Hello,

We rent machinery to machine shops and small foundries. Customers keep asking for a robot for loading machines, handling castings and deburring. We would like you to design a floor-mounted six-axis industrial robot arm for us, run from a separate control cabinet. We expect to take 400 a year. It should be a mid-priced machine: it must earn its keep over many hires, but it isn't a showpiece.

It must carry 45 kg at the tool face, with the load's centre up to 150 mm in front of that face. The wrist must reach 1.5 m from the axis on which the robot turns, and the robot must turn through at least 270°. We need 100°/s on the three main axes and 150°/s on the wrist axes. It should return to a point within ±0.25 mm.

Our floor plates have four M20 anchors on a 560 mm square. Grippers fit ISO 9409-1-100-6-M8. The cabinet is fed with three-phase 200 V at 8 kVA. Grippers also need compressed air from an 8 mm hose and a 24 V signal plug, both at or beyond the elbow. Our lifting gear allows 700 kg for the robot without its cabinet.

The units will not be treated gently. They stand in grinding dust and coolant splash, at 5 to 40 °C, and are programmed by people who are new to them. If a main axis runs past its travel at full speed and full load, the castings must survive. If the power fails, the arm must stay where it is with its load. Our fitters must be able to change any motor at the customer's site, with hand tools and a sling.

Regards,
Purchasing, machine rental

# The design

**What 45 kg asks of each axis**

1. **Load cases.** I call the axes J1 (base) to J6 (tool). The tool face stands 160 mm from J5, so the load's centre is 310 mm from it.
   - J5 at rest: 45 × 9.81 × 0.31 = 137 N m, about 144 with the hand's own weight.
   - J3, stretched out: the load gives 45 × 9.81 × 1.16 = 512 N m, with the wrist's offset (decision 6) turned outward. Elbow, forearm and wrist bring it to about 725.
   - J2, stretched out: the load gives 45 × 9.81 × 1.86 = 821 N m. Elbow, forearm and wrist, estimated at 62, 17 and 10 kg, add about 825. The lower arm's own weight comes on top.

2. **Link lengths.** J2 lies 130 mm ahead of J1. The lower arm is 700 mm long, and J3 to J5 is √(805² + 165²) = 822 mm. That reaches 1,652 mm.

**Holding a long arm sideways**

3. **Forks at shoulder and elbow.** J1's peak of 3,300 N m can twist the arm sideways at the shoulder. With the arm hung on one side, a reducer case 78 mm deep takes all of it: over 42 kN on its bearings. In a fork, the reducer sits in the near cheek, and a trunnion in the far one carries a 200 × 250 ball bearing, with more than 200 mm between their centres. The force falls below 16.5 kN. The fork costs a second bored seat and a trunnion. The elbow repeats the layout in a smaller size.

4. **Main drives.** Cycloidal reducers take shocks and have little play. At 80% efficiency:
   - J1: 9.6 N m × 150 × 0.8 = 1,150 N m
   - J2: 17.5 × 150 × 0.8 = 2,100 N m, in a unit rated 2,450
   - J3: 8 × 140 × 0.8 = 900 N m, in a unit rated 1,000

   The J2 and J3 motors lie on their axes inside the forks, where nothing can strike them.

**A light wrist**

5. **Wrist motors in the elbow.** The J5 and J6 motors weigh 7 kg. At the wrist they would load J2 with 7 × 9.81 × 1.52 = 104 N m. All three wrist motors therefore sit round the forearm's axis under a hood. A tube shaft with a second shaft inside it drives J5 and J6. The price is three mitre gear pairs, and a controller that corrects the coupling between the axes.

6. **J6 beside the forearm.** With J6 in line with the forearm, the hand would fill the place where the shafts end, and J5's drive would need more gears to get round it. With J6 offset by 140 mm, one mitre pair takes each shaft onto J5's axis. J4 pays for it: its lever grows from 310 to 340 mm, which makes 150 N m, or about 167 with the wrist's own weight. Size 32 strain wave units give 178 N m at J4 and J5. J6 has a size 25, rated 87.

7. **Collar and forearm.** J4's gear set has no output bearing, so one crossed roller bearing of 90 × 130 carries the forearm. It sees 45 × 9.81 × 0.74 = 327 N m from the load. Its 45 kN at a mean radius of 55 mm stand for 2,475. The forearm is a cast aluminium tube. At its thinnest, Ø78 outside and Ø66 inside, 220 N m gives 10 MPa. If J4's brake slips at 444 N m, a single dowel at the forearm's tip would press its seat with 444 / 0.03 / (10 × 10) = 148 MPa, and heat-treated A356 yields at about 165. Two dowels, opposite each other, halve that to 74 MPa, as much as the one at the forearm's root bears 60 mm from the axis. The neck screws' friction comes on top.

**Cables through a turning base**

8. **A long free twist.** J1 travels 300°, so each line twists by 150° either way. A guide ring on the axis would have to leave the Ø16 cables room to bend below the turret's deck. That leaves 345 mm free: 435° a metre, too much for cable rated at 360. I put the guide 123 mm ahead of the axis and let the lines run over to it in wide arcs. The shortest free length is then an estimated 433 mm, or 346° a metre.

9. **On to the elbow.** Twelve thin lines cross J2 in a bow and are tied to a guard over the encoder. At J3 seven lines roll in U-bends inside the trunnion. Between the two they run outside the arm's nose for a short way, in grommets and a clip. Air and the 24 V socket end under the elbow. No cable passes J4, so gripper lines run outside the forearm.

**Surviving a crash**

10. **Urethane blocks on steel and iron.** An overrun is estimated at 870 J on J1, 1,100 J on J2 and 370 J on J3. J1's 35 mm block takes about that much in 17 mm: ½ × 100 kN × 17 mm = 850 J. J2's blocks work 260 mm from the axis. The arm's tail gives the forward one its landing face. As a counterweight the tail does little: its 4.7 kg end plate gives 18 N m. J3 has two steel pegs, joined by a beam across the elbow.

11. **Brakes.** J2's brake holds 35 × 150 = 5,250 N m, J3's 12 × 140 = 1,680, and J4's and J5's 4 × 111 = 444 each. All exceed the loads at rest.

**Keeping dust out and grease in**

12. Lip seals close J1 and J4; J2 and J3 have sealed reducers and bearings. J5 and J6 rely on the seals of their bought units, still to be confirmed. J1's lip seal runs on a hardened stainless sleeve, under a gutter with two drains. O-rings or sealant close the grease rooms.

**Making 400 a year**

- Eleven sand castings. Patterns suit this volume; die-casting tools for pieces this large don't, and welded boxes would need cutting, welding and stress relief every time. Shapes get 1.2° of draft, and machined faces 3 mm of stock.
- Cast iron: base, J1 gear case, trunnions. Ductile iron: turret and lower arm, whose cheeks, horn and prongs must bend before they break. A356 aluminium: elbow housing, hood, forearm, wrist housing, tilting body.
- Most covers, brackets and plates: laser-cut S235, bent where needed.
- Spur gears: 16MnCr5, hobbed and case-hardened. Shafts: 42CrMo4.
- Discs, collar, hub and flanges: turned from bar or tube.
- Bought: motors with brakes and absolute encoders, reducers, mitre gears, bearings, seals, buffers, connectors.

**Assembly and service**

1. Build J1's reducer, gear case, motor and cable guide. Set the turret over them and bolt it from below.
2. Lower this unit into the base, on a raised stand, and bolt the carrier from below.
3. Lower the arm between the cheeks. Fit the J2 reducer from the near side, motor and trunnion from the far side. Repeat at the elbow, where the trunnion goes in before the motor.
4. Build forearm and wrist on the bench, bolt them to the elbow, then fit the hand.
5. Fit the wrist motors, draw in the cables, grease, close the covers and set the zeros.

For service, J1's motor lifts out through a hatch and the wrist motors come out once the hood is off. J3's, 164 mm across its corners, passes the trunnion's Ø168 bore once the seven lines rolled in it are unplugged at the elbow and drawn out. At J2 the arm is slung and the trunnion is drawn out first. Each motor takes its axis's brake out with it, so the gripper and its load come off first, and the sling also holds the elbow for J3's motor, or 89 kg would drop, and the hand for J4's and J5's. For J2 and J3 the sling is choked round the forearm at its thinnest, where the thicker wrist keeps it from slipping off; if the arm leans back, J3 first turns the forearm over to that side. Stretched out, elbow, forearm and wrist pull on it with (725 − 512) / 0.65 = 330 N while J3's motor is out, and with 825 / 1.35 = 610 N while J2's is, when the lower arm's own weight comes on top. With J2's trunnion out, the reducer alone keeps the arm from tipping sideways: about 220 kg × 9.81 × 0.155 = 335 N m, a tenth of J1's peak. For J4 and J5 the sling hooks into an M8 eye bolt, to be packed with each robot but not in the model yet, in one of the tool flange's free threads. It is good for 140 kg along its thread and half that across it, and the wrist is estimated at 10.

**Check against the brief**

| Target | Verdict |
|---|---|
| 45 kg, 150 mm out | Torque at rest met on J3 (725 of 900 N m) and J5 (144 of 178). To be tested: J4 (167 of 178, with the wrist's weight only estimated) and J2 (about 1,650 of 2,100 before the lower arm's own weight, still to be worked out). Such a load needs reduced acceleration. Tilting ratings of the J5 and J6 units to be confirmed |
| Reach 1.5 m | Met: 1,652 mm |
| Turn 270° | Met: 300° |
| 100 and 150°/s | Met: 120 (3,000 rpm / 150 = 20 rpm); 180 on J4 and J5, 250 on J6, at up to about 3,600 of 5,000 rpm |
| ±0.25 mm | To be tested. Play in J1's spur gears alone gives about 0.1 mm at full reach |
| Anchors, tool face | Met: Ø24 holes on a 560 mm square; six M8 on Ø100. Screw counterbores notch the wall of the tool's centring recess; the twelve lands between them centre it |
| 200 V, 8 kVA | Voltage met. The motors add up to 13.6 kW, so the controller must cap their joint draw, and the duty cycle must be tested |
| Air and signals | Met, at the elbow: 8 mm push-in fitting, 24 V on an 8-pole M12 socket |
| 700 kg | Met on estimate: 550 kg planned, about 620 from adding up the links |
| Dust, splash, 5 to 40 °C | To be tested, above all the heat of the enclosed J2 motor. The hood stands 3 mm off the elbow: it needs a seal, or splash-proof sockets under it |
| Overrun | Not shown: the castings' stresses under the stops' 100 kN (J1), 113 kN (J2) and 27 kN a peg (J3) must be worked out, then tested |
| Rough handling | Missed: the cable loop outside the arm's nose has no guard |
| Power failure | Holding at rest met by the sums above; stopping from full speed to be tested |
| Motor change on site | To be tried; J2 is the long job |
| Programming by newcomers | Open: the controls must be chosen and tried with beginners |
| Mid price, 400 a year | Not costed: quotes are needed, and a service life for reducers and cables |

Weak spots: the J1 cables have 4% in hand on twist, on an estimated length. That stays open until the length is measured; below 417 mm, J1's travel must be cut towards 270°. The short outside cable loop can be snagged, which I don't accept: it feeds four motors at 200 V, and a torn line could give a shock. Before release it needs a steel guard that clears the cheeks and the hood through the full travel of J2 and J3. Its shape and its fastening have still to be worked out, for at J3's forward stop the forearm's collar comes down close in front of the loop. The model doesn't have this guard yet.

design.py (build123d, millimetres) builds the pieces and their assembly, and ends with product, the parts list, where each made piece names the folder of its shop programs. Its other words: bodies: what moves as one, the first standing still; joins: how the copies of a body hold; joints: a tree, each at 0 in the pose drawn; couples: gears, screws, belts and cables; cables: drawn only; order: each copy with the way it comes from, and how far; show: about six seconds of the product at work; stands: false if it is held, hung or bolted down; mounted: what a wall, door or bench holds; in_place: wound, tied or threaded where it sits; yearly: how many are made in a year; spec: the ratings, loads, sizes and flows of such a product; drives: what moves each axis; tools: tool points with their payload; tolerances: datums, sizes and fits that matter, by piece. Part 1 of 6:

FILE: design.py
"""Six-axis industrial robot arm: forked turret, forked lower arm with a tail, three wrist motors in the elbow, offset wrist."""

import functools
import math
from typing import NamedTuple

from build123d import *


J2_X, J2_Z = 130, 950  # shoulder, from the J1 axis and the floor
ARM_LENGTH = 700  # J2 to J3
FOREARM_RISE = 165  # J3 to the forearm's axis
FOREARM_LENGTH = 805  # J3 to J5, along the forearm
WRIST_OFFSET = 140  # forearm's axis to J6, along J5
FLANGE_X = 160  # J5 to the tool face
ARM_LEAN, FOREARM_DIP, WRIST_ROLL = 20, 34, -15

DRAFT = 1.2  # of the sand castings, degrees
STOCK = 3  # on their machined faces
FIT = 0.04  # clearance of spigots and sliding seats, taken off the shaft
WIDE_FIT = 0.16  # the same, of the pilots from 150 across that sit in milled bores
GRIP = 0.09  # interference of the pressed sleeves
JOURNAL = 0.01  # interference of a bearing that is pressed on its shaft (k5; half of it on 8 mm)
SEAT = 0.008  # the same, of a small one in a housing that turns (N7)
SLIP = 0.02  # clearance of each bearing's other ring, which slides
SHIM = 0.5  # behind the mitre gears; chosen at assembly, in steps of 0.05
LEAD = 0.5  # lead-in chamfers
SQUEEZED = 0.8  # height of a fitted O-ring, in cords
BONDED = (20.7, 28, 1.5)  # bonded seal under an M20 plug: bore, outside, thickness
DOWEL, LUG_DOWEL, J4_DOWEL = (10, 20, 0.01), (20, 50, 0.015), (6, 16, 0.01)  # ISO 8734: diameter, length, oversize of m6
PITCH = {3: 0.5, 4: 0.7, 5: 0.8, 6: 1, 8: 1.25, 10: 1.5, 12: 1.75, 16: 2}
CLEAR = {3: 3.4, 4: 4.5, 5: 5.5, 6: 6.6, 8: 9, 10: 11, 12: 13.5, 16: 17.5}  # ISO 273, medium
CAP_HEAD = {3: (5.5, 2.5), 4: (7, 3), 5: (8.5, 4), 6: (10, 5), 8: (13, 6), 10: (16, 8), 12: (18, 10), 16: (24, 14)}  # ISO 4762: head, key
DRILL_POINT = 140
BACKLASH = 0.05  # off each gear's teeth, in modules


def oblong(u0, u1, v0, v1, radius=0):
    return [(u0, v0, radius), (u1, v0, radius), (u1, v1, radius), (u0, v1, radius)]


def polar(radius, angles, centre=(0, 0)):
    return [(centre[0] + radius * math.cos(math.radians(a)), centre[1] + radius * math.sin(math.radians(a))) for a in angles]


def spaced(count, first=0):
    return [first + k * 360 / count for k in range(count)]


def grid(half_u, half_v, centre=(0, 0)):
    return [(centre[0] + a * half_u, centre[1] + b * half_v) for a in (-1, 1) for b in (-1, 1)]


# Machined features. up is the side that the tool comes from, at the coordinate of the face along that axis,
# and points are the two other coordinates, in the order x, y, z.
class Land(NamedTuple):
    """A faced ring."""
    name: str
    up: str
    centre: tuple
    at: float
    inner: float
    outer: float


class Flat(NamedTuple):
    """A faced pad."""
    name: str
    up: str
    corners: list
    at: float


class Bore(NamedTuple):
    name: str
    up: str
    centre: tuple
    at: float
    d: float
    depth: float
    cored: float = 0  # the hole that is there before
    lead: float = LEAD


class Slot(NamedTuple):
    name: str
    up: str
    start: tuple
    end: tuple
    at: float
    width: float
    depth: float


class Groove(NamedTuple):
    """For an O-ring in a face."""
    name: str
    up: str
    centre: tuple
    at: float
    d: float
    width: float
    depth: float


def ring_groove(ring, up, centre, at):
    """ring: bore, cord."""
    return Groove("O-ring groove", up, centre, at, sum(ring), ring[1] + 1, SQUEEZED * ring[1])


class Holes(NamedTuple):
    name: str
    up: str
    points: list
    at: float
    d: float
    depth: float
    kind: str = "drill"  # or "tap", "ream", "flat"
    pitch: float = 0  # if it is not the coarse one
    sink: float = 0  # diameter of a countersink
    point: float = DRILL_POINT


def dowel_hole(up, point, at, dowel=DOWEL):
    return Holes("dowel hole", up, [point], at, dowel[0], dowel[1] / 2, "ream")


def dowel_slot(up, point, at, dowel=DOWEL, centre=(0, 0)):
    """The pilot centres the flange; its dowel takes only torque, in a slot that points at the axis."""
    ends = [tuple(c + v * (1 + play / math.hypot(*point)) for c, v in zip(centre, point)) for play in (-1, 1)]
    return Slot("dowel slot", up, *ends, at, dowel[0] + FIT / 2, dowel[1] / 2 + 1)


def radial(angle):
    """The upright plane through the z axis that looks along this angle."""
    return Plane((0, 0, 0), x_dir=(*polar(1, [angle + 90])[0], 0), z_dir=(*polar(1, [angle])[0], 0))


def zero_mark(radius, height, angle=90):
    """Two of these face each other across a joint at its zero; the encoder's own turn gives the rest."""
    return Holes("zero mark", radial(angle), [(0, height)], radius, 2.5, 1.5)


def grease_ports(up, points, at, wall, spot=0):
    """M10x1 threads for a nipple and its outlet plug; spot: depth of their spot faces."""
    return [Holes("spot faces", up, points, at + spot * int(up[0] + "1"), 22, spot, "flat")] * (spot > 0) + [Holes("grease threads", up, points, at, 10, wall, "tap", 1)]


def grease_way(up, point, at, length):
    """A nipple's thread and the drilling behind it."""
    return [Holes("grease thread", up, [point], at, 10, 10, "tap", 1), Holes("grease way", up, [point], at, 8, length)]


# ================================================================ bought drives
class Motor(NamedTuple):
    name: str
    square: float
    corner_r: float
    spigot: float
    bolt_r: float
    bolt: int
    flange: float
    length: float
    brake: tuple  # radius, length
    encoder: tuple
    shaft: tuple  # diameter, length
    key: tuple  # width, height above the shaft; DIN 6885
    end_screw: int
    grams: int


J1_MOTOR = Motor("AC servo motor 3 kW 200 V 3000 rpm 9.6 N m, with oil seal, thermal protector, 24 V brake 12 N m and absolute encoder", 130, 82, 110, 72.5, 8, 12, 135, (45, 50), (38, 38), (22, 65), (6, 2.5), 10, 13000)
J2_MOTOR = Motor("AC servo motor 5.5 kW 200 V 3000 rpm 17.5 N m, with oil seal, thermal protector, 24 V brake 35 N m and absolute encoder", 176, 115, 114.3, 100, 12, 18, 138, (60, 57), (38, 38), (35, 70), (10, 3), 8, 27000)
J3_MOTOR = Motor("AC servo motor 2.5 kW 200 V 3000 rpm 8 N m, with oil seal, thermal protector, 24 V brake 12 N m and absolute encoder", 130, 82, 110, 72.5, 8, 12, 112, (45, 60), (38, 38), (22, 55), (6, 2.5), 8, 11000)
WRIST_MOTOR = Motor("AC servo motor 1 kW 200 V 3000 rpm 3.2 N m, 5000 rpm at most, with oil seal, thermal protector, 24 V brake 4 N m and absolute encoder", 86, 57, 80, 50, 6, 8, 92, (30, 40), (28, 30), (16, 40), (5, 2), 8, 3900)
J6_MOTOR = WRIST_MOTOR._replace(name="AC servo motor 0.6 kW 200 V 3000 rpm 1.9 N m, 5000 rpm at most, with oil seal, thermal protector, 24 V brake 4 N m and absolute encoder", length=72, grams=3100)
MOTOR_SHOULDER, MOTOR_PILOT = 4, 3  # of the shaft and of the spigot, above the flange
SOCKET_W, SOCKET_H = 22, 16


class Wave(NamedTuple):
    """A strain wave unit; its flange seats on z = 0 and its output looks up."""
    name: str
    flange_d: float
    flange: float
    bolt_r: float
    bolt: int
    body_d: float
    depth: float
    output_d: float
    output_z: float
    output_bolt_r: float
    shaft_d: float
    bore: float
    input_d: float
    input_z: float
    input_bolt_r: float
    input_bolt: int
    grams: tuple  # housing, output, input
    room: float = 0.3  # round the output


def input_threads(wave):
    return Holes("threads", "-Z", polar(wave.input_bolt_r, spaced(6, 30)), wave.input_z, wave.input_bolt, 1.5 * wave.input_bolt, "flat")


# Collar and wrist have room for no larger size, so these are of the high-torque series. 45 kg, 150 off the tool face, ask 167 N m of J4 and 144 of J5.
WAVE_32 = Wave("strain wave reducer, high-torque hollow unit 32 with output pilot and crossed roller bearing, 100 to 1, 178 N m, bore 36", 147, 11, 66, 5, 115, 32.5, 97, 25, 36, 44, 36, 54, -39.5, 22.5, 4, (3060, 900, 400))
WAVE_25 = Wave("strain wave reducer, high-torque hollow unit 25 with output pilot and crossed roller bearing, 100 to 1, 87 N m, bore 29", 115, 9, 51, 4, 90, 27.5, 76, 21, 28.5, 35, 29, 42, -33.5, 17.75, 3, (1480, 480, 140))
# The collar bearing is J4's only one: this set's output is the bare boss of its flexspline, which follows the hub.
WAVE_J4 = WAVE_32._replace(name="strain wave reducer, high-torque hollow set 32 with input bearings, without output bearing, 100 to 1, 178 N m, bore 36", output_d=72, output_z=27.5, output_bolt_r=29, grams=(2200, 480, 420), room=17)
WAVE_RATIO, WAVE_PILOT = 100, 2.5


class Pivot(NamedTuple):
    """J2 or J3: a cycloidal reducer in the near side of a fork, a trunnion in the far side. Heights run outward from the middle plane."""
    name: str
    ratio: int
    grams: tuple  # case, carrier, input gear
    motor: Motor
    motor_z: float
    output_z: float
    fork_in: float
    fork_out: float
    flange_z: float
    disc_z: float
    disc_d: float
    case_d: float
    carrier_d: float
    recess_d: float
    case_bolt_r: float
    case_bolt: int
    carrier_bolt_r: float
    carrier_bolt: int
    carrier_grip: float
    bearing: tuple  # bore, outside, width
    bearing_z: float
    bearing_grip: tuple  # interference of its inner and of its outer ring; the one with less than none slides
    trunnion_bore: float
    recess_z: float  # where that bore opens to the recess
    disc_ring: tuple  # O-rings: bore, cord
    hub_ring: tuple


CHEEK_IN, CHEEK_OUT, PRONG_IN, PRONG_OUT = 116, 166, 100, 162
# To change a motor, sling the link and take off both discs. J3's motor comes out through its trunnion. At J2 the lines are unplugged in the cheek,
# and two jacking screws draw the trunnion with the bearing on it. J3's outer ring is pressed into the elbow housing.
# The reducers' maker supplies these with the robot's own flange, so their sizes follow the discs and no catalogue
J2 = Pivot("cycloidal reducer size 250 with main bearings and output seal, 150 to 1, 2450 N m", 150, (13500, 17500, 900), J2_MOTOR, 82, 108, CHEEK_IN, 168, 194, 210, 294, 252, 205, 226, 137, 10, 80, 12, 68, (200, 250, 24), 80, (0.03, -SLIP), 186, 125, (240, 3), (125, 3))
J3 = Pivot("cycloidal reducer size 100 with main bearings and output seal, 140 to 1, 1000 N m", 140, (5200, 8600, 500), J3_MOTOR, 70, 96, PRONG_IN, PRONG_OUT, 172, 182, 234, 192, 165, 176, 108, 8, 69, 10, 58, (180, 225, 22), 72, (-FIT, 0.1), 168, 168, (186, 3), (116, 3))
CASE_ANGLES = spaced(8, 22.5) + [0, 180]
CARRIER_ANGLES = [a + b for a in spaced(4) for b in (-22, 0, 22)]
CARRIER_DOWEL_ANGLE = 34
# Two dowels take a case's torque: 17 kN each in J2's emergency stop of 4550 N m. Four screws of its own lie under the shoulder disc
CASE_DOWEL_ANGLES, CASE_SCREW_POINTS, CASE_SCREW_GRIP = (90, -90), polar(J2.case_bolt_r, spaced(4, 45)), 15
DISC_SPIGOT = 3
J1_MOTOR_RING, WRIST_MOTOR_RING, SIDE_RING, WRIST_COVER_RING = (103, 3), (75, 2), (38, 3), (46, 2)

# ================================================================ base; corners are (u, v, radius)
FOOT_HALF, FOOT_T = 317, 22
OCTAGON_HALF, OCTAGON_FLAT, OCTAGON_TOP, BASE_WALL = 313, 162, 205, 9  # half width and half a long side, at the foot
BOSS_R, BOSS_TOP = 288, 238
WELL_R, WELL_FLOOR, WELL_UNDER = 190, 90, 66
PANEL_FACE, PANEL_HALF, PANEL_Z, PANEL_HIGH, PANEL_T = 320, 150, 112, 86, 3
PANEL_WINDOW = oblong(-132, 132, 44, 172, 12)
RING_R, RING_BORE, RING_T = 265, 372, 20
J1_SEAL, SLEEVE_SEAL, CENTRE_BEARING = (360, 400, 18), (70, 90, 10), (80, 100, 10)
DRAIN_DEPTH = 3  # the seal lies so far under the stop ring, level with the grooves that drain it
J1_SEAL_Z = BOSS_TOP - DRAIN_DEPTH - J1_SEAL[2]
TRACK_BORE, TRACK_Z = 355, (210, 242)  # the wear sleeve that the seal runs on
J1_MID, J1_SWING = -100, 150
J1_REDUCER = "hollow cycloidal reducer size 200 with main bearings, 35.5 to 1, 1960 N m"
J1_RATIO, J1_PILOT, J1_CARRIER_D, J1_CASE_D, J1_FLANGE_D, J1_INPUT = 35.5, (160, 5), 250, 284, 347, (84, 120)
J1_FLANGE_Z, J1_TOP, J1_BOLT_R = (140, 170), 180, 161.5
J1_ANGLES = [a for a in spaced(16, 11.25) if abs(a - 180) > 20]  # the motor stands over the other two
J1_SHORT_ANGLES = [a for a in spaced(16, 11.25) if abs(a - 180) < 20]
SLEEVE_BORE, SLEEVE_COLLAR, SLEEVE_TOP = 60, (76, 4), 276
SLEEVE_FLARE = (65, 15)  # its mouth, and how deep that runs in: the trunks meet no edge there

ANCHOR_HOLES = Holes("anchor holes", "-Z", grid(280, 280), 0, 24, FOOT_T + 1)
EYE_SEATS = Holes("eye bolt seats", "+Z", grid(290, 224), FOOT_T, 31, 1, "flat")
EYE_HOLES = Holes("eye bolt threads", "-Z", EYE_SEATS.points, 0, 12, FOOT_T + 4, "tap")
RING_HOLES = Holes("stop ring threads", "+Z", polar(238, spaced(8, J1_MID + 22.5)), BOSS_TOP, 12, 23, "tap")
BOSS_HOLES = Holes("boss threads", "+Z", polar(278, (-90, -135)), BOSS_TOP, 6, 9.5, "tap")
J1_CARRIER_HOLES = Holes("carrier screw holes", "-Z", polar(102, spaced(12, 15)), WELL_UNDER, CLEAR[12], WELL_FLOOR - WELL_UNDER + 1)
J1_DOWEL = (102, 0)
SPOUT_X, SPOUT_Z, SPOUT_FACE = 50, WELL_FLOOR + 3, -280  # J1's grease leaves at the bottom of the well, behind the base cover
SPOUT_SEAT = Slot("outlet seat", "-Z", (SPOUT_X - 30, SPOUT_FACE - 10), (SPOUT_X + 30, SPOUT_FACE - 10), SPOUT_Z - 20, 20, 40)
SPOUT_CUTS = [Holes("outlet thread", "-Y", [(SPOUT_X, SPOUT_Z)], SPOUT_FACE, 20, 16, "tap", 1.5), Holes("grease outlet", "-Y", [(SPOUT_X, SPOUT_Z)], SPOUT_FACE, 15, 112)]
PANEL_POINTS = grid(PANEL_HALF - 10, PANEL_HIGH - 10)
COVER_HOLES = Holes("cover threads", "-Y", [(u, v + PANEL_Z) for u, v in PANEL_POINTS], -PANEL_FACE, 6, 12, "tap")
PANEL_HOLES = COVER_HOLES._replace(name="panel threads", up="-X")
DISC_POINTS = polar(42, (77, -77))
LOW_DISC_HOLES = Holes("cable disc threads", "-Z", DISC_POINTS, WELL_UNDER, 5, 13, "tap")
EARTH_ANGLE = 210
EARTH_HOLE = Holes("earth thread", "-Z", polar(66, [EARTH_ANGLE]), WELL_UNDER, 6, 10.5, "tap")
BASE_SOLE = [Flat("sole", "-Z", oblong(-330, 330, -330, 330), 0), ANCHOR_HOLES, EYE_HOLES]
BASE_TOP = [Land("ring seat", "+Z", (0, 0), BOSS_TOP, WELL_R - 2, BOSS_R + 2),
            Bore("seal seat", "+Z", (0, 0), BOSS_TOP, J1_SEAL[1], BOSS_TOP - J1_SEAL_Z, 2 * WELL_R - 2, 1),
            Land("carrier seat", "+Z", (0, 0), WELL_FLOOR, 30, 134),
            Bore("carrier pilot", "+Z", (0, 0), WELL_FLOOR, J1_PILOT[0], J1_PILOT[1] + 1, 62),
            Bore("sleeve seat", "+Z", (0, 0), WELL_FLOOR - J1_PILOT[1] - 1, SLEEVE_SEAL[0], 22, 62),
            Slot("cover pad", "+Z", (-200, -PANEL_FACE - 31.5), (200, -PANEL_FACE - 31.5), OCTAGON_TOP, 63, OCTAGON_TOP + 0.5),
            Slot("panel pad", "+Z", (-PANEL_FACE - 31.5, 200), (-PANEL_FACE - 31.5, -200), OCTAGON_TOP, 63, OCTAGON_TOP + 0.5),
            EYE_SEATS, RING_HOLES, BOSS_HOLES]
BASE_SLOTS = [dowel_slot("+Z", J1_DOWEL, WELL_FLOOR), *[Slot("drain groove", "+Z", *polar(WELL_R + 4, [a]), *polar(BOSS_R + 6, [a]), BOSS_TOP, 10, DRAIN_DEPTH) for a in (80, 170)]]
BASE_UNDER = [Land("screw seat", "-Z", (0, 0), WELL_UNDER, 30, 124), J1_CARRIER_HOLES, LOW_DISC_HOLES, EARTH_HOLE]

# An overrun at full speed, load and reach, with the rotors and the fall over the stroke, brings 870 J at J1 and 1100 J at J2.
# The blocks take that within half their height, 6 mm or more short of their screws: J1's in 17 mm with 100 kN at the end, J2's in 19.5 mm with 113 kN.
J1_BLOCK, J2_BLOCK, BLOCK_GRIP = (50, 85, 35), (40, 120, 40), 5  # width, length, height; under their screws
DOG_ANGLE, STOP_GAP = 13.5, 0.5  # a block's face stands DOG_ANGLE from the dog's middle, and STOP_GAP degrees off the lug at the end of travel
# Both horns of the lug share a foot, which stands on the base in a notch of the ring. Two dowels take the blow, and it pulls on the nearer screw with 80 kN of the 190 that break it.
# The screws are reached behind the base cover, and the lug lifts out beside the turret
LUG_PLACE, LUG_X, LUG_ANGLE = Rot(0, 0, J1_MID) * Pos(0, 0, BOSS_TOP), (212, 260), 180 - J1_SWING - STOP_GAP - DOG_ANGLE
LUG_SIDE = [(hand * y, z, r) for hand in (1, -1) for y, z, r in ((76, 0, 0), (76, 117, 0), (44, 117, 0), (9, 34, 11))[::hand]]  # along the ring, and up
LUG_FACES = [radial(hand * (90 + LUG_ANGLE)) for hand in (1, -1)]
LUG_HOLES = Holes("threads", "-Z", [(232, -46), (232, 46)], 0, 16, 30, "tap")
LUG_DOWEL_HOLES = Holes("dowel holes", "-Z", [(236, -18), (236, 18)], 0, LUG_DOWEL[0] + 0.05, LUG_DOWEL[1] / 2 + 1, "ream")  # the lug slips over its dowels, which are tight in the base
LUG_PAD, LUG_GRIP = oblong(205, 290, -72, 72, 15), 38  # under the base's deck
on_floor = lambda place, points: [tuple((place * Pos(*p)).position)[:2] for p in points]
LUG_SEATS = Holes("lug screw seats", "-Z", on_floor(LUG_PLACE, LUG_HOLES.points), BOSS_TOP - LUG_GRIP - STOCK, 26, STOCK, "flat")
BASE_LUG_CUTS = [Holes("lug screw holes", "+Z", LUG_SEATS.points, BOSS_TOP, CLEAR[16], LUG_GRIP + 1),
                 Holes("lug dowel holes", "+Z", on_floor(LUG_PLACE, LUG_DOWEL_HOLES.points), BOSS_TOP, LUG_DOWEL[0], LUG_DOWEL[1] / 2, "ream", point=118)]
POINTER, POINTER_R, POINTER_ANGLE = (36, 22, 6), 234, -63
DOG_Z, DOG_TIP, DOG_BLOCK_AT = (271, 364), -272, (245, 314.5)  # the dog is cast on the turret's back
DOG_ROOT = [(-190, -70), (-190, 70), (-220, 16), (-220, -16)]
DOG_SIDES = [radial(hand * (90 - DOG_ANGLE)) for hand in (-1, 1)]


def block_points(block, centre=(0, 0)):
    return polar(block[1] / 2 - 15, (90, -90), centre)


DOG_HOLES = [Holes("stop block threads", face, block_points(J1_BLOCK, (hand * DOG_BLOCK_AT[0], DOG_BLOCK_AT[1])), -J1_BLOCK[2], 6, 13, "tap") for hand, face in zip((-1, 1), DOG_SIDES)]

# ================================================================ turret
TURRET_Z, TURRET_R, TURRET_WALL, CHEEK_R, DECK_Z = 260, 207, 8, 151, 505
TURRET_FRONT = J2_X + CHEEK_R
SKIRT_FRONT, SKIRT_BEVEL = 197, (325, 406)  # the flat on the skirt, and the heights between which its sides lean in to the cheeks
TURRET_SIDE = [(-230, 330, 0), (70, 330, 0), (70, 394, 0), (TURRET_FRONT, 466, 8), (TURRET_FRONT, J2_Z + CHEEK_R, CHEEK_R - 1),
               (7, J2_Z + CHEEK_R, CHEEK_R - 1), (-45, 830, 200), (-62, 603, 30), (-230, 500, 0)]
FRONT_FACE, FRONT_HALF, FRONT_LOW, FRONT_SILL, FRONT_HIGH, SHEET_T = TURRET_FRONT - 4, 158, 476, 526, 828, 2
FRONT_HOLES = Holes("front plate threads", "+X", [(-145, 491), (0, 491), (145, 491), (-140, 812), (140, 812)], FRONT_FACE, 6, 13, "tap")
HATCH = oblong(-186, -44, -70, 70, 16)
HATCH_HOLES = Holes("hatch threads", "+Z", grid(82, 56, (-115, 0)), DECK_Z, 6, 13, "tap")
CASE_TOP, CASE_DECK, CASE_UNDER = 264, 248, 232  # J1 gear case
J1_MODULE, J1_PINION, J1_WHEEL, J1_GEAR_Z = 2, 22, 93, (196, 216)
J1_CENTRES = J1_MODULE * (J1_PINION + J1_WHEEL) / 2
J1_INPUT_HOLES = Holes("centre gear threads", "+Z", polar(51, spaced(6)), J1_GEAR_Z[0], 6, 14, "flat")
J1_MOTOR_HOLES = Holes("motor threads", "+Z", polar(J1_MOTOR.bolt_r, spaced(4, 45), (-J1_CENTRES, 0)), CASE_TOP, J1_MOTOR.bolt, 17, "tap")
J1_CASE_HOLES = Holes("case threads", "-Z", polar(J1_BOLT_R, J1_SHORT_ANGLES), J1_FLANGE_Z[1], 12, 24, "tap")
J1_GREASE_HOLES = Holes("grease threads", "-Z", [(-28, 84), (-28, -84)], CASE_UNDER, 10, CASE_DECK - CASE_UNDER + 2, "tap", 1)  # inlet, vent
GUN_HOLES = Holes("grease gun holes", "+Z", J1_GREASE_HOLES.points, DECK_Z, 20, 14)  # under the hatch
BRACKET_TOE, BRACKET_HALF, BRACKET_CORNER, BRACKET_T = 66, 45, 20, 4
BRACKET_HOLES = Holes("bracket threads", "+Z", [(BRACKET_TOE + 16, y) for y in (-25, 25)], CASE_TOP, 6, 12, "tap")
GEAR_CASE_UNDER = [Land("reducer seat", "-Z", (0, 0), J1_FLANGE_Z[1], 134, 188),
                   Bore("reducer pilot", "-Z", (0, 0), J1_FLANGE_Z[1], J1_CASE_D, 12, 274),
                   Bore("pinion room", "-Z", (-J1_CENTRES, 0), J1_FLANGE_Z[1] + 12, 52, 44, 0, 0),
                   Bore("bearing seat", "-Z", (0, 0), CASE_UNDER, CENTRE_BEARING[1] + SLIP, CENTRE_BEARING[2] + 1, 76),
                   Bore("seal seat", "-Z", (0, 0), CASE_UNDER + CENTRE_BEARING[2] + 1, SLEEVE_SEAL[1], SLEEVE_SEAL[2] + 4, 76),
                   Holes("turret screw holes", "-Z", polar(J1_BOLT_R, J1_ANGLES), J1_FLANGE_Z[1], CLEAR[12], CASE_TOP - J1_FLANGE_Z[1] + 0.5),
                   J1_CASE_HOLES, J1_GREASE_HOLES]
GEAR_CASE_TOP = [Land("turret and motor seat", "+Z", (0, 0), CASE_TOP, 30, 188),
                 Bore("motor pilot", "+Z", (-J1_CENTRES, 0), CASE_TOP, J1_MOTOR.spigot, MOTOR_PILOT + SQUEEZED * J1_MOTOR_RING[1], 58), J1_MOTOR_HOLES, BRACKET_HOLES]
TURRET_HOLES = Holes("foot threads", "-Z", polar(J1_BOLT_R, J1_ANGLES), CASE_TOP, 12, 20, "tap")
TURRET_FOOT = [Land("foot", "-Z", (0, 0), TURRET_Z, 138, 222), Bore("gear case pilot", "-Z", (0, 0), TURRET_Z, J1_SEAL[0], CASE_TOP - TURRET_Z, 280), TURRET_HOLES]
J1_MARK = zero_mark(TURRET_R, TURRET_Z + 6, POINTER_ANGLE - J1_MID)
PAD_SCREW_CUTS = [Holes("spot face", "+X", [(CHEEK_IN + 9, J2_Z - 16)], TURRET_FRONT, 12, TURRET_FRONT - FRONT_FACE, "flat"), Holes("pad thread", "+X", [(CHEEK_IN + 9, J2_Z - 16)], FRONT_FACE, 6, 12, "tap")]
# J2's stops: a horn behind the far cheek. Leaning back, the arm lays a block on it; leaning forward, its tail comes up under a block on the horn's toe
J2_MID, J2_SWING, STOP_LEVER = 5, 87, 260  # lean at the middle of J2's travel, how far it goes each way; the blocks' distance from J2
HORN_PLACE, HORN_TOP, HORN_UNDER, HORN_OUT, HORN_IN, TOE_IN = Pos(J2_X, 0, J2_Z) * Rot(0, J2_MID, 0), -54, -89, 157, 110, 64
HORN = [(-120, -92, 0), (72 - STOP_LEVER, -92, 8), (65 - STOP_LEVER, HORN_TOP, 5), (-STOP_LEVER - 65, HORN_TOP, 5), (-STOP_LEVER - 65, -135, 12), (-150, -300, 0), (-120, -300, 0)]
TOE = [(TOE_IN, HORN_TOP, 0), (CHEEK_OUT, HORN_TOP, 0), (CHEEK_OUT, HORN_UNDER - 10, 0), (HORN_IN, HORN_UNDER - 10, 0), (HORN_IN, HORN_UNDER, 4), (TOE_IN, HORN_UNDER, 0)]  # across the horn
TOE_FACE = Plane(HORN_PLACE * Pos(-STOP_LEVER, TOE_IN + 22, HORN_UNDER) * Rot(180, 0, 90))
TOE_HOLES = Holes("stop block threads", TOE_FACE, block_points(J2_BLOCK), 0, 6, 13, "tap")
# Mastering: a 10 mm pin goes through the far cheek into the arm when it stands upright, and through the far prong into the elbow when the forearm dips by J3_PIN_DIP
PIN_D, J2_PIN, J3_PIN_R, J3_PIN_ANGLE, J3_PIN_DIP = 10, (-125, -103), 160, -72, 45
CHEEK_PIN_HOLE = Holes("mastering hole", "+Y", [(J2_X + J2_PIN[0], J2_Z + J2_PIN[1])], CHEEK_OUT, PIN_D, CHEEK_OUT - HORN_IN + 1, "ream")
CABLE_DISC, BUNDLE_D = (96, 5, 16), 56  # flange, its thickness, spigot
TRUNKS = [(10, 10), (8, 55), (8, 100), (12, 150), (8, 197), (16, 250), (16, 315)]  # diameter and angle in the disc: arm signal, air, J1 signal, J1 power, J2 signal, J2 power, arm power
# The cable guide stands close under the deck, and as far ahead of the J1 axis as the turret's foot lets pass. Its window takes the trunks side by side, and passes their plugs
GUIDE_X, GUIDE_Z, GUIDE_T, GUIDE_WINDOW, GUIDE_ROUND = 123, 467, 10, (98, 32), 4  # the window's middle; the plate's thickness; the window's size, and the radius of its edges
GUIDE_SIDE, GUIDE_BAR, GUIDE_PLAY = 6, 7, 0.3  # beside the window; above and below it; round the bracket's end
BRACKET_X, BRACKET_TOP = GUIDE_X - BRACKET_T, GUIDE_Z - GUIDE_WINDOW[1] / 2 - GUIDE_BAR
GUIDE_SCREW_POINTS = [(y, BRACKET_TOP - BRACKET_CORNER / 2) for y in (20, -20)]
CHEEK_WAY_Y, CHEEK_GROMMET_Z, GROMMET_SQUEEZE = (CHEEK_IN + CHEEK_OUT) / 2, (732, 750), 1
CHEEK_GATE = oblong(J2_X - 26, J2_X + 26, CHEEK_IN + TURRET_WALL, CHEEK_OUT - TURRET_WALL)  # between the grommet's posts
CHEEK_WAY, CHEEK_WAY_HALF = [(CHEEK_IN + TURRET_WALL, 790), (CHEEK_OUT - TURRET_WALL, 790), (CHEEK_OUT - 4, 818), (CHEEK_OUT - 4, 860), (CHEEK_IN + TURRET_WALL, 860)], 42  # on to the trunnion
# From the cheek's junction box on, the lines that flex are thin robot cables. Diameter, and place in the bundle:
# J3 power and two of arm signal; J4, J5 and J6 power; air; J2 signal; the four single cores of J2 power.
LINES = [(7, -14, 3.5), (7, -7, 3.5), (7, -10.5, 9.6), (6.5, 0, 3.5), (6.5, -3.3, 9.2), (6.5, 3.3, 9.2), (8, 8.5, 4), (7, 12.5, 10.5), (6, -9, 16), (6, -3, 16), (6, 3, 16), (6, 9, 16)]
CHEEK_CABLES = [(d, (J2_X + 1.3 * u, CHEEK_WAY_Y + 1.3 * (v - 10))) for d, u, v in LINES]
CHEEK_BOX, CHEEK_BOX_Z, HAND_HOLE_Z = (130, 50, 32), 615, 647
HAND_HOLE = oblong(J2_X - 70, J2_X + 70, HAND_HOLE_Z - 65, HAND_HOLE_Z + 65, 16)
CHEEK_BOX_HOLES = Holes("junction box threads", "+Y", polar(58, spaced(2), (J2_X, CHEEK_BOX_Z)), CHEEK_IN + TURRET_WALL, 5, TURRET_WALL + 2, "tap")
CHEEK_COVER_HOLES = Holes("cheek cover threads", "+Y", grid(76, 71, (J2_X, HAND_HOLE_Z)), CHEEK_OUT, 6, TURRET_WALL + 2, "tap")

# ================================================================ lower arm; z runs from J2 to J3
TAIL_HALF, TAIL_WIDE, TAIL_END, TAIL_PLATE_T, ARM_WALL = 145, 106, -395, 10, 7
TAIL_SIDE = [(-TAIL_HALF, TAIL_END - 5, 0), (TAIL_HALF, TAIL_END - 5, 0), (TAIL_HALF, TAIL_HALF, TAIL_HALF - 1), (-TAIL_HALF, TAIL_HALF, TAIL_HALF - 1)]
NOSE_WIDE = 76
NOSE_SIDE = [(-TAIL_HALF, -40, 0), (TAIL_HALF, -40, 0), (TAIL_HALF, 100, 20), (66, 224, 0), (-66, 224, 0), (-TAIL_HALF, 100, 20)]
PRONG_HALF, PRONG_BEVEL, PRONG_FOOT, CROTCH_Z, HEAD_R = 82, 14, 159, 315, 118
PRONG_SIDE = [(hand * x, z) for hand in (1, -1) for x, z in ((58, PRONG_FOOT - 2), (PRONG_HALF, PRONG_FOOT + 2), (PRONG_HALF, ARM_LENGTH))[::hand]]  # the foot's corners clear the cheeks in an overrun
PRONG_COVER = (63, 162, HEAD_R + 2)  # half width, lower edge, radius round the head
PRONG_SCREWS = [(-52, 172), (52, 172), (-40, 570), (40, 570)]
LOOP_Y, LOOP_Z = 84, (176, 242)  # the slot where the cable loop leaves the arm
LOOP_WAY, LOOP_GROMMET_X = oblong(LOOP_Y - 22, LOOP_Y + 22, *LOOP_Z, 12), (67, 79)
LOOP_CABLES = [(d, (LOOP_Y, z)) for d, z in ((15.2, 227), (14.2, 207), (8, 190))]  # two bundles of three, and the hose
TAIL_HOLES = Holes("tail plate threads", "-Z", grid(120, 80) + [(0, -80), (0, 80)], TAIL_END, 8, 22, "tap")
TAIL_RECESS, RECESS_FLOOR = oblong(-TAIL_HALF - 30, 120, -350, -142, 12), TOE_IN - 4  # the horn's toe swings into the tail's far side
BACK_FACE = Plane((-26, 133, STOP_LEVER), x_dir=(0, 1, 0), z_dir=(-1, 0, 0))  # the seat of the arm's stop block, in a notch that takes horn and toe
BACK_NOTCH = oblong(-TAIL_HALF, BACK_FACE.origin.X, STOP_LEVER - 78, STOP_LEVER + 73, 8)
BACK_HOLES = TOE_HOLES._replace(up=BACK_FACE)
# An overrun of J3 brings 370 J, with the rotor and the fall: each of the two pegs sinks 17 mm into a pad in its prong's edge, with 27 kN at the end.
J3_PAD, J3_PAD_WIDE, J3_PAD_Z = [(0, 0), (0, 52), (-6, 52), (-40, 30), (-40, 0)], 42, 559  # its face is at x = 0
HEAD_RELIEF, HEAD_RELIEF_Z = 2, 550  # from there up, the prongs' inner faces stand back from the pegs' bosses, which pass them
J3_PAD_PLACES = [Pos(x, hand * (PRONG_IN + J3_PAD_WIDE / 2), J3_PAD_Z) * Rot(0, 0, turn) for x, turn in ((80, 0), (-76, 180)) for hand in (-1, 1)]
# Grease enters J2 and J3 between motor and carrier, passes through the reducer, and leaves by the disc's centre plug
J2_GREASE_WAY = grease_way(Plane(Rot(0, -56, 0)), (0, -94), TAIL_HALF - 1, 90)
CORE_HOLE, WEEP_HOLE = Holes("core plug seat", "+X", [(60, -115)], TAIL_HALF - 1, 25, ARM_WALL + 2, "ream"), Holes("weep hole", "-Y", [(126, -289)], -TAIL_WIDE, 5, ARM_WALL + 1)
PRONG_PIN_HOLE = Holes("mastering hole", "+Y", polar(J3_PIN_R, [J3_PIN_ANGLE], (0, ARM_LENGTH)), PRONG_OUT, PIN_D, PRONG_OUT - PRONG_IN + 1, "ream")
TAIL_PIN_HOLE = Holes("mastering hole", "+Y", [J2_PIN], TAIL_WIDE, PIN_D, 12, "ream")
HEAD_WAY, HEAD_GROMMET_Z = oblong(-23, 29, 126, 154, 6), (564, 582)  # from the far prong's pocket to the trunnion
HEAD_CABLES = [(d, (x, y)) for d, y in ((7, 145), (6.5, 136)) for x in (14, 5, -4)] + [(8, (-13, 141))]
CLIP, CLIP_AT = (30, 15, 23, 2), (0, 134, 456)  # P-clip: bore, width, reach to its screw, thickness of its legs; its foot in the pocket
CLIP_HOLE = Holes("clip thread", "+Y", [(CLIP_AT[0] + CLIP[2], CLIP_AT[2])], PRONG_OUT, 6, PRONG_OUT - CLIP_AT[1] + 2, "tap")

# ================================================================ elbow; x runs from J3 along the forearm
ELBOW_HALF, ELBOW_BOTTOM, ELBOW_BACK, ELBOW_DECK, ELBOW_WALL = 94, -123, -124, 110, 9
MOTOR_X, PLATE_X, NOSE_X, NOSE_R = 195, 207, 343, 97
CHIN = ((212, -84), (330, 72))
ELBOW_SIDE = [(ELBOW_BACK, ELBOW_BOTTOM, 10), (40, ELBOW_BOTTOM, 80), (*CHIN[0], 15), (*CHIN[1], 10), (CHIN[1][0], 190, 10), (PLATE_X - 5, 226, 0), (PLATE_X - 5, ELBOW_DECK, 0), (ELBOW_BACK, ELBOW_DECK, 60)]
CHIN_FACE = Plane((CHIN[0][0], 0, CHIN[0][1]), x_dir=(0, 1, 0), z_dir=(CHIN[1][1] - CHIN[0][1], 0, CHIN[0][0] - CHIN[1][0]))
HOOD_RIDGE, HOOD_WALL, HOOD_TOP, HOOD_BOTTOM = 54, 4.5, 277, -114  # half width of the hood's back, between its bevels
HOOD_SIDE = [(PLATE_X + 8, HOOD_BOTTOM), (PLATE_X + 8, HOOD_TOP + 2), (48, HOOD_TOP + 2), (-320, 128), (-346, 100), (-346, HOOD_BOTTOM)]
HOOD_BEVELS = (1, 42, 36, 58, 72, 1)  # how far each side draws in from the ridge to the flank
NOSE_FLANGE = [(hand * y, z) for hand in (1, -1) for y, z in ((ELBOW_HALF, 200), (ELBOW_HALF, HOOD_TOP - HOOD_BEVELS[1]), (HOOD_RIDGE, HOOD_TOP - 1), (2, HOOD_TOP + 1))[::hand]]  # the band in front of the hood
HOOD_SCREWS = [(PLATE_X - 6, 156), (ELBOW_BACK - 20, HOOD_BOTTOM + 9)]
# The hood bears with four milled pads on the milled edges of motor plate and ledge; its raw faces and edges stand 2.5 mm or more off everything.
HOOD_SEAT, HOOD_PLAY, HOOD_GAP, HOOD_FRONT = 87, 0.15, 3, PLATE_X - 0.5
HOOD_PADS = [oblong(MOTOR_X + 2, PLATE_X + 6, 140, 168), oblong(ELBOW_BACK - 34, ELBOW_BACK, HOOD_BOTTOM + 2, HOOD_BOTTOM + 20)]
HOOD_VENT = Holes("core vent thread", Plane((-317, -65.5, 105), z_dir=(-0.42, -0.82, 0.39)), [(0, 0)], 0, 5, HOOD_WALL + 6, "tap")
HOOD_WINDOW = oblong(80, 170, -32, 32, 10)  # to the J4 motor's plugs
TOP_PLATE = oblong(46, PLATE_X - 4, -HOOD_RIDGE + 2, HOOD_RIDGE - 2, 4)
TOP_PLATE_HOLES = Holes("top plate threads", "+Z", [(64, -30), (64, 30), (180, 0)], HOOD_TOP, 4, 10, "tap")
WRIST_MODULE, WRIST_CENTRES, GEAR_FACE = 1.5, 57, 12


class Stage(NamedTuple):
    """A spur stage in the elbow; the angle of its motor counts from straight down."""
    pinion: int
    wheel: int
    x: float
    angle: float


J4_STAGE, J5_STAGE, J6_STAGE = Stage(36, 40, 249, 180), Stage(36, 40, 231, -51), Stage(41, 35, 214, 51)
MOTOR_CENTRES = [(y, FOREARM_RISE - down) for down, y in polar(WRIST_CENTRES, [s.angle for s in (J4_STAGE, J5_STAGE, J6_STAGE)])]
MOTOR_PLATE = [(hand * y, z, 6) for hand in (1, -1) for y, z in ((HOOD_SEAT, 78), (HOOD_SEAT, 224), (46, 267))[::hand]]
PLATE_HOLES = Holes("motor plate threads", "-X", [(-60, 224), (60, 224), (-77, 184), (77, 184), (0, 86)], PLATE_X, 6, 14, "tap")
PLATE_DOWELS = Holes("dowel holes", "-X", [(-69, 204), (69, 204)], PLATE_X, 6, 10, "ream")
COLLAR_PILOT = (158, 5)
COLLAR_HOLES = Holes("collar threads", "+X", polar(88, spaced(8, 22.5), (0, FOREARM_RISE)), NOSE_X, 8, 21, "tap")
SIDE_PAD, SIDE_PAD_Y, SIDE_PLATE = (262, 172), -102, (62, 68, 6)
SIDE_PLATE_HOLES = Holes("square plate threads", "-Y", grid(22, 25, SIDE_PAD), SIDE_PAD_Y, 6, 12, "tap")
PEG_AT, PEG_D, PEG_LENGTH, PEG_GRIP, PEG_SEAT, PEG_BOSS_R = (119, 79), 44, 40, 26, 99, 26
NUT_PLATE, NUT_PLATE_Y, PEG_BORE = (30, 19, 10), 85.5, (26, 7)  # behind the wall, for the peg's screw, which is drawn to 35 kN; the bore for its spigot
# A T-beam across the tub joins the two pegs' bosses and takes their moments; it passes under the wrist motors
PEG_BEAM = [(hand * y, z, r) for hand in (1, -1) for y, z, r in ((20, 78, 20), (70, 83.5, 20), (81, 83.5, 6), (ELBOW_HALF, 95, 0), (ELBOW_HALF, 25, 0), (62, 57, 15), (20, 66, 20))[::hand]]
PEG_BEAM_HALF, PEG_WEB, PEG_RIB = 36, oblong(PEG_AT[0] - 6, PEG_AT[0] + 6, 25, 70, 5), [(70, 30), (PEG_AT[0], 30), (PEG_AT[0], 66), (56, 66)]  # the rib ties it to the reducer's hub
# The motor plate's seat is slotted down through both side walls. A gusset on each, from the T-beam into the nose, carries the forearm's moment under that slot
NOSE_GUSSET, GUSSET_Z = [(145, ELBOW_HALF, 0), (145, 66, 0), (170, 66, 20), (225, 20, 0), (240, 20, 0), (240, ELBOW_HALF, 0)], (48, 72)  # seen from above; its heights
ELBOW_PIN_HOLE = Holes("mastering hole", "+Y", polar(J3_PIN_R, [J3_PIN_ANGLE + J3_PIN_DIP]), ELBOW_HALF, PIN_D, 12, "ream")
NOSE_PLUGS, NOSE_NIPPLE = grease_ports("+Z", [(229, -24), (229, 24)], 266, 24, 10), grease_ports("+Y", [(262, 130)], ELBOW_HALF, 18)
JUNCTION, JUNCTION_Z, LEDGE_X, LEDGE_T = (70, 130, 42), 0, ELBOW_BACK - 42, 16  # behind the housing, under the hood
JUNCTION_HOLES = Holes("junction box threads", "-X", [(y, JUNCTION_Z) for y in (-55, 55)], ELBOW_BACK + 2, 5, 10, "tap")
TUB_WAY, TUB_GROMMET_X = oblong(28, 63, -90, -37, 6), (ELBOW_BACK - 1, ELBOW_BACK + 11)  # through the back wall to the junction box
TUB_CABLES = [(d, (y, z)) for d, y in ((7, 46), (6.5, 55)) for z in (-82, -73, -64)] + [(8, (50, -45)), (6, (36, -45))]
AIR_HOLE = Holes("air outlet thread", CHIN_FACE, [(-12, 58)], 0, 16, ELBOW_WALL + 3, "tap", 1)
TOOL_SOCKET_HOLE = Holes("tool socket thread", CHIN_FACE, [(22, 58)], 0, 16, ELBOW_WALL + 4, "tap", 1.5)
J3_GREASE_WAY = grease_way("-Z", (-39, -82), ELBOW_BOTTOM + 1.5, 88)
DRUM = [(J3.trunnion_bore / 2 + r, y) for r, y in ((0, 42), (7, 42), (7, 58), (32, 62), (32, 68), (0, 68))]  # carries the trunnion's bore on, for the cables that roll in it
HUMP_R = J3.bearing[1] / 2 + 8  # the far wall rises above the deck, round its bearing

# ================================================================ forearm; z runs from J3 along its axis
COLLAR_X, NECK_R, NECK_X = 360, 78, 398
HUB_R, HUB_X, FOREARM_X, FOREARM_END = 80, 420, 434, 690
FOREARM_ROOT_R, FOREARM_TIP_R, FOREARM_WAIST, FOREARM_WALL = 60, 39, 610, 6
COLLAR_BEARING, COLLAR_SEAL = (90, 130, 16), (100, 120, 12)
TUBE_BEARING, NECK_BEARING, SHAFT_BEARING, CROSS_BEARING = (25, 37, 7), (25, 42, 9), (10, 19, 5), (8, 19, 6)  # 6805, 6905, 6800, 698
TUBE_D, TUBE_BORE, SHAFT_D = 28, 16, 14
TUBE_SEAL = (TUBE_D, 37, 6)  # one in the hub and one in the forearm's tip keep the forearm dry; sealed bearings shut the tube's bore
TUBE_CLIP, SHAFT_CLIP = (23.9, 1.2, 30), (9.6, 1, 13.2)  # DIN 471 25 and 10: groove, thickness, outside
TUBE_KEY, SHAFT_KEY = (4, 2.2, 10), (3, 1.8, 10)  # DIN 6885: width, depth in the shaft, length
HUB_HOLES = Holes("forearm threads", "+Z", polar(70, spaced(8, 22.5)), HUB_X, 8, HUB_X - NECK_X + 1, "tap")
HUB_DOWEL, NECK_DOWEL = 60, 30  # from the axis, on the far side; the neck has a second one opposite


# ================================================================ wrist; x runs along the forearm from J5, z along J5
class Mitre(NamedTuple):
    name: str
    module: float
    teeth: int
    face: float
    front: float  # heights count from the apex
    back: float
    hub: tuple  # diameter, end
    nose: tuple
    bore: float
    key: tuple
    screw: tuple  # thread, height


# The gear house finishes hubs, bores and keyways to these sizes, and laps each right hand gear with its left hand mate.
SPIRAL = 20  # degrees; so low that the thrust is always away from the apex, on the shims
BIG_MITRE = Mitre("spiral mitre gear module 2, 36 teeth, hardened and lapped, bore 25 with keyway", 2, 36, 10, 36, 42.5, (40, 58), (29, 63), TUBE_BEARING[0], TUBE_KEY, (5, 50))
SMALL_MITRE = Mitre("spiral mitre gear module 1.5, 25 teeth, hardened and lapped, bore 10 with keyway", 1.5, 25, 8, 16, 22, (24, 31), (13, 36), SHAFT_BEARING[0], SHAFT_KEY, (4, 26))
WRIST_NECK = FOREARM_END - FOREARM_LENGTH
WRIST_HALF, WRIST_BULGE_R, WRIST_ROOM = 47, 54, 41
J5_BARREL_R, J5_RIM_R, J5_SEAT, J5_RIM = 65, 74, -82, 17
MITRE_FACE = Plane((20, 0, 20), x_dir=(0, 1, 0), z_dir=(1, 0, 1))
WRIST_COVER = oblong(-35, 35, -29, 29, 8)
WRIST_COVER_HOLES = Holes("cover threads", MITRE_FACE, grid(27, 21), 0, 4, 10, "tap")
NECK_HOLES = Holes("neck threads", "-X", polar(27, spaced(8, 22.5)), WRIST_NECK, 6, 16, "tap")

J5_HOLES = Holes("reducer threads", "-Z", polar(WAVE_32.bolt_r, spaced(12)), J5_SEAT, WAVE_32.bolt, 11, "tap")
J5_SPLIT, J5_PILOT, HAND_FLANGE = 25, (92, 3), 11  # heights above J6
J6_RING_R, J6_SEAT, CAP_X = 70, 110, 124
HAND_POINTS = polar(66, [hand * a for hand in (1, -1) for a in (68, 98, 128, 162)])
J6_HOLES = Holes("reducer threads", "+X", polar(WAVE_25.bolt_r, spaced(12)), J6_SEAT, WAVE_25.bolt, 13, "tap")
TOOL_D, TOOL_RECESS, TOOL_BOLT_R = 125, (63, 8), 50  # ISO 9409-1-100-6-M8
BOARD, BOARD_POINTS, BOARD_AT, STANDOFF = (80, 50, 1.6), grid(35, 20), (-45, 24), 12
BOARD_PLUGS = [(-28, 0), (28, 0)]  # battery, encoders
BATTERY_BOX, BATTERY_AT = (124, 70, 42), (66, 38)
AIR_INLET = (-108, 14)


class Receptacle(NamedTuple):
    """A bulkhead housing of a rectangular heavy-duty connector, with its inserts"""
    at: tuple
    length: float
    cut_out: float
    contacts: tuple  # diameter, pitch, columns, rows and place of each insert


POWER_PLUG = Receptacle((60, -38), 140, 108, ((4, 9, 3, 3, -30), (1.6, 6, 6, 4, 22)))  # size 24B
SIGNAL_PLUG = Receptacle((-72, -38), 113, 82, ((1.6, 4.5, 12, 6, 0),))  # size 16B
PLUG_WIDE, PLUG_CUT_OUT, PLUG_FLANGE, PLUG_BACK = 43, 35, 5, 18

ARM = Pos(J2_X, 0, J2_Z) * Rot(0, -ARM_LEAN, 0)
HEAD = ARM * Pos(0, 0, ARM_LENGTH)
ELBOW = HEAD * Rot(0, ARM_LEAN + FOREARM_DIP, 0)
ALONG_X, FLIP = Rot(0, 90, 0), Rot(180, 0, 0)  # lay a piece's z along x, or downward
NEAR, FAR = Rot(90, 0, 0), Rot(0, 0, 180) * Rot(90, 0, 0)  # lay it along -y or +y
SHOULDER = Pos(J2_X, 0, J2_Z)
GEARBOX = ELBOW * Pos(0, 0, FOREARM_RISE) * ALONG_X
FOREARM = GEARBOX * Rot(0, 0, WRIST_ROLL)
WRIST = ELBOW * Pos(FOREARM_LENGTH, 0, FOREARM_RISE) * Rot(WRIST_ROLL, 0, 0)
HAND = WRIST * Pos(0, 0, -WRIST_OFFSET)
PANEL = Pos(-PANEL_FACE, 0, PANEL_Z) * Rot(0, 0, -90) * NEAR


# ================================================================ sketches and features
def outline(corners):
    """A face from corners (u, v) or (u, v, radius)."""
    points, ends, edges = [Vector(c[0], c[1]) for c in corners], [], []
    for k, corner in enumerate(corners):
        at, radius = points[k], corner[2] if len(corner) > 2 else 0
        back, on = (points[k - 1] - at).normalized(), (points[(k + 1) % len(points)] - at).normalized()
        half = math.radians(back.get_angle(on)) / 2
        run = radius / math.tan(half)
        ends.append((at + back * run, at + (back + on).normalized() * (radius / math.sin(half) - radius) if radius else None, at + on * run))
    for k, (start, crown, end) in enumerate(ends):
        if crown is not None:
            edges.append(Edge.make_three_point_arc(start, crown, end))
        edges.append(Edge.make_line(end, ends[(k + 1) % len(ends)][0]))
    face = Face(Wire(edges))
    return face if face.normal_at().Z > 0 else -face


def inset(corners, by, rounded=0):
    """The corners with each side moved inward; by is one distance, or one for each side; rounded: a new radius for all."""
    points, moved = [Vector(c[0], c[1]) for c in corners], []
    sides = [(b - a).normalized() for a, b in zip(points, points[1:] + points[:1])]
    hand = math.copysign(1, sum(a.cross(b).Z for a, b in zip(points, points[1:] + points[:1])))
    by = by if isinstance(by, tuple) else (by,) * len(points)
    for k, corner in enumerate(corners):
        turn = hand * sides[k - 1].cross(sides[k]).Z
        at = points[k] + (sides[k] * by[k - 1] - sides[k - 1] * by[k]) / turn
        radius = corner[2] if len(corner) > 2 else 0
        moved.append((at.X, at.Y, rounded or radius and max(radius - math.copysign(1, turn) * by[k], 3)))
    return moved


def level(z):
    return Plane.XY.offset(z)


def side(y):
    """The plane at y, with x and z as its coordinates; it faces -y."""
    return Plane.XZ.offset(-y)


def across(x):
    """The plane at x, with y and z as its coordinates."""
    return Plane.YZ.offset(x)


def prism(corners, plane, length):
    return Solid.extrude(plane * outline(corners), plane.z_dir * length)


def drafted(corners, plane, length, taper=DRAFT):
    """A prism that narrows away from its plane."""
    face = plane * outline(corners)
    return Solid.extrude_taper(face if length > 0 else -face, plane.z_dir * length, taper)


def slab(corners, half, edge=0):
    """A side outline drawn to both sides of the parting at y = 0, with draft and rounded edges."""
    near = drafted(corners, side(0), half)
    if edge:
        near = near.fillet(edge, near.faces().sort_by(Axis.Y)[0].edges())
    return near.fuse(near.mirror(Plane.XZ))


def cushion(corners, plane, length, edge):
    """A prism with the edges of both ends rounded."""
    body = prism(corners, plane, length)
    faces = body.faces().sort_by(Axis(plane.origin, plane.z_dir))
    return body.fillet(edge, faces[0].edges() + faces[-1].edges())


def turned(profile, plane=Plane.XY):
    """A profile of (radius, height) corners revolved about the plane's normal."""
    return plane * Solid.revolve(Plane.XZ * outline(profile), 360, Axis.Z)


def rod(radius, start, end, plane=Plane.XY):
    return Solid.make_cylinder(radius, abs(end - start), plane.offset(min(start, end)))


def about_y(x=0, z=0):
    """For round features along y: heights on this plane are values of y."""
    return Plane((x, 0, z), x_dir=(1, 0, 0), z_dir=(0, 1, 0))


def about_x(y=0, z=0):
    """For round features along x: heights on this plane are values of x."""
    return Plane((0, y, z), x_dir=(0, 0, -1), z_dir=(1, 0, 0))


def broken(profile, size=LEAD):
    """A turned profile with its square outer corners chamfered."""
    points, done = [Vector(*p[:2]) for p in profile], []
    hand = math.copysign(1, sum(a.cross(b).Z for a, b in zip(points, points[1:] + points[:1])))
    for k, at in enumerate(points):
        back, on = points[k - 1] - at, points[(k + 1) % len(points)] - at
        square = at.X > 0 and hand * on.normalized().cross(back.normalized()).Z > 0.99 and min(back.length, on.length) > 1.5 * size
        done += [at + back.normalized() * size, at + on.normalized() * size] if square else [at]
    return [(p.X, p.Y) for p in done]


def half_section(profile):
    return Plane.XZ * outline(profile)


def facing(up, point, at):
    """The plane at a feature's mouth, looking out of the metal; up may also be a slanted plane."""
    if isinstance(up, Plane):
        return Plane(up.from_local_coords((*point, at)), x_dir=up.x_dir, z_dir=up.z_dir)
    axis, origin, normal = "XYZ".index(up[1]), list(point), [0, 0, 0]
    origin.insert(axis, at)
    normal[axis] = 1 if up[0] == "+" else -1
    return Plane(tuple(origin), x_dir=(0, 1, 0) if axis == 0 else (1, 0, 0), z_dir=tuple(normal))


def drilled(holes):
    """Diameter and full depth of the drill that opens these holes."""
    if holes.kind == "tap":
        pitch = holes.pitch or PITCH[holes.d]
        return holes.d - pitch, holes.depth + 2 * pitch
    return (holes.d - 0.2, holes.depth + 1) if holes.kind == "ream" else (holes.d, holes.depth)


def removed(cut):
    """The solids that a feature takes away."""
    if isinstance(cut, Holes):
        d, depth = drilled(cut)
        point = 0 if cut.kind == "flat" else d / 2 / math.tan(math.radians(cut.point / 2))
        profile = [(0, STOCK), (0, -depth - point), (d / 2, -depth)] + [(d / 2, -cut.depth), (cut.d / 2, -cut.depth)] * (d < cut.d)
        profile += [(cut.d / 2, (cut.d - cut.sink) / 2), (cut.sink / 2, 0), (cut.sink / 2, STOCK)] if cut.sink else [(cut.d / 2, STOCK)]
        return [turned(profile, facing(cut.up, p, cut.at)) for p in cut.points]
    if isinstance(cut, Flat):
        corners = [facing(cut.up, c[:2], cut.at) for c in cut.corners]
        return [Solid.extrude(Face(Wire.make_polygon([c.origin for c in corners])), corners[0].z_dir * 2 * STOCK)]
    if isinstance(cut, Slot):
        a, b = facing(cut.up, cut.start, cut.at), facing(cut.up, cut.end, cut.at)
        half, length = cut.width / 2, (b.origin - a.origin).length
        way = Plane(a.origin, x_dir=b.origin - a.origin, z_dir=a.z_dir)
        return [prism(oblong(0, length, -half, half), way, -cut.depth).fuse(rod(half, -cut.depth, 0, a), rod(half, -cut.depth, 0, b))]
    plane = facing(cut.up, cut.centre, cut.at)
    if isinstance(cut, Land):
        return [turned(oblong(cut.inner, cut.outer, 0, 2 * STOCK), plane)]
    if isinstance(cut, Groove):
        return [turned(oblong((cut.d - cut.width) / 2, (cut.d + cut.width) / 2, -cut.depth, 1), plane)]
    mouth = [(cut.d / 2, -cut.lead)] * (cut.lead > 0) + [(cut.d / 2 + cut.lead, 0)]
    return [turned([(0, 0), (0, -cut.depth), (cut.d / 2, -cut.depth), *mouth], plane)]


def machine(cuts):
    """Takes the features out of the part that is being built."""
    for cut in cuts:
        add(removed(cut), mode=Mode.SUBTRACT)


def seats(holes, grip=0):
    """Where the screws of these holes bear, grip above their mouths."""
    return [Location(facing(holes.up, p, holes.at).offset(grip)) for p in holes.points]
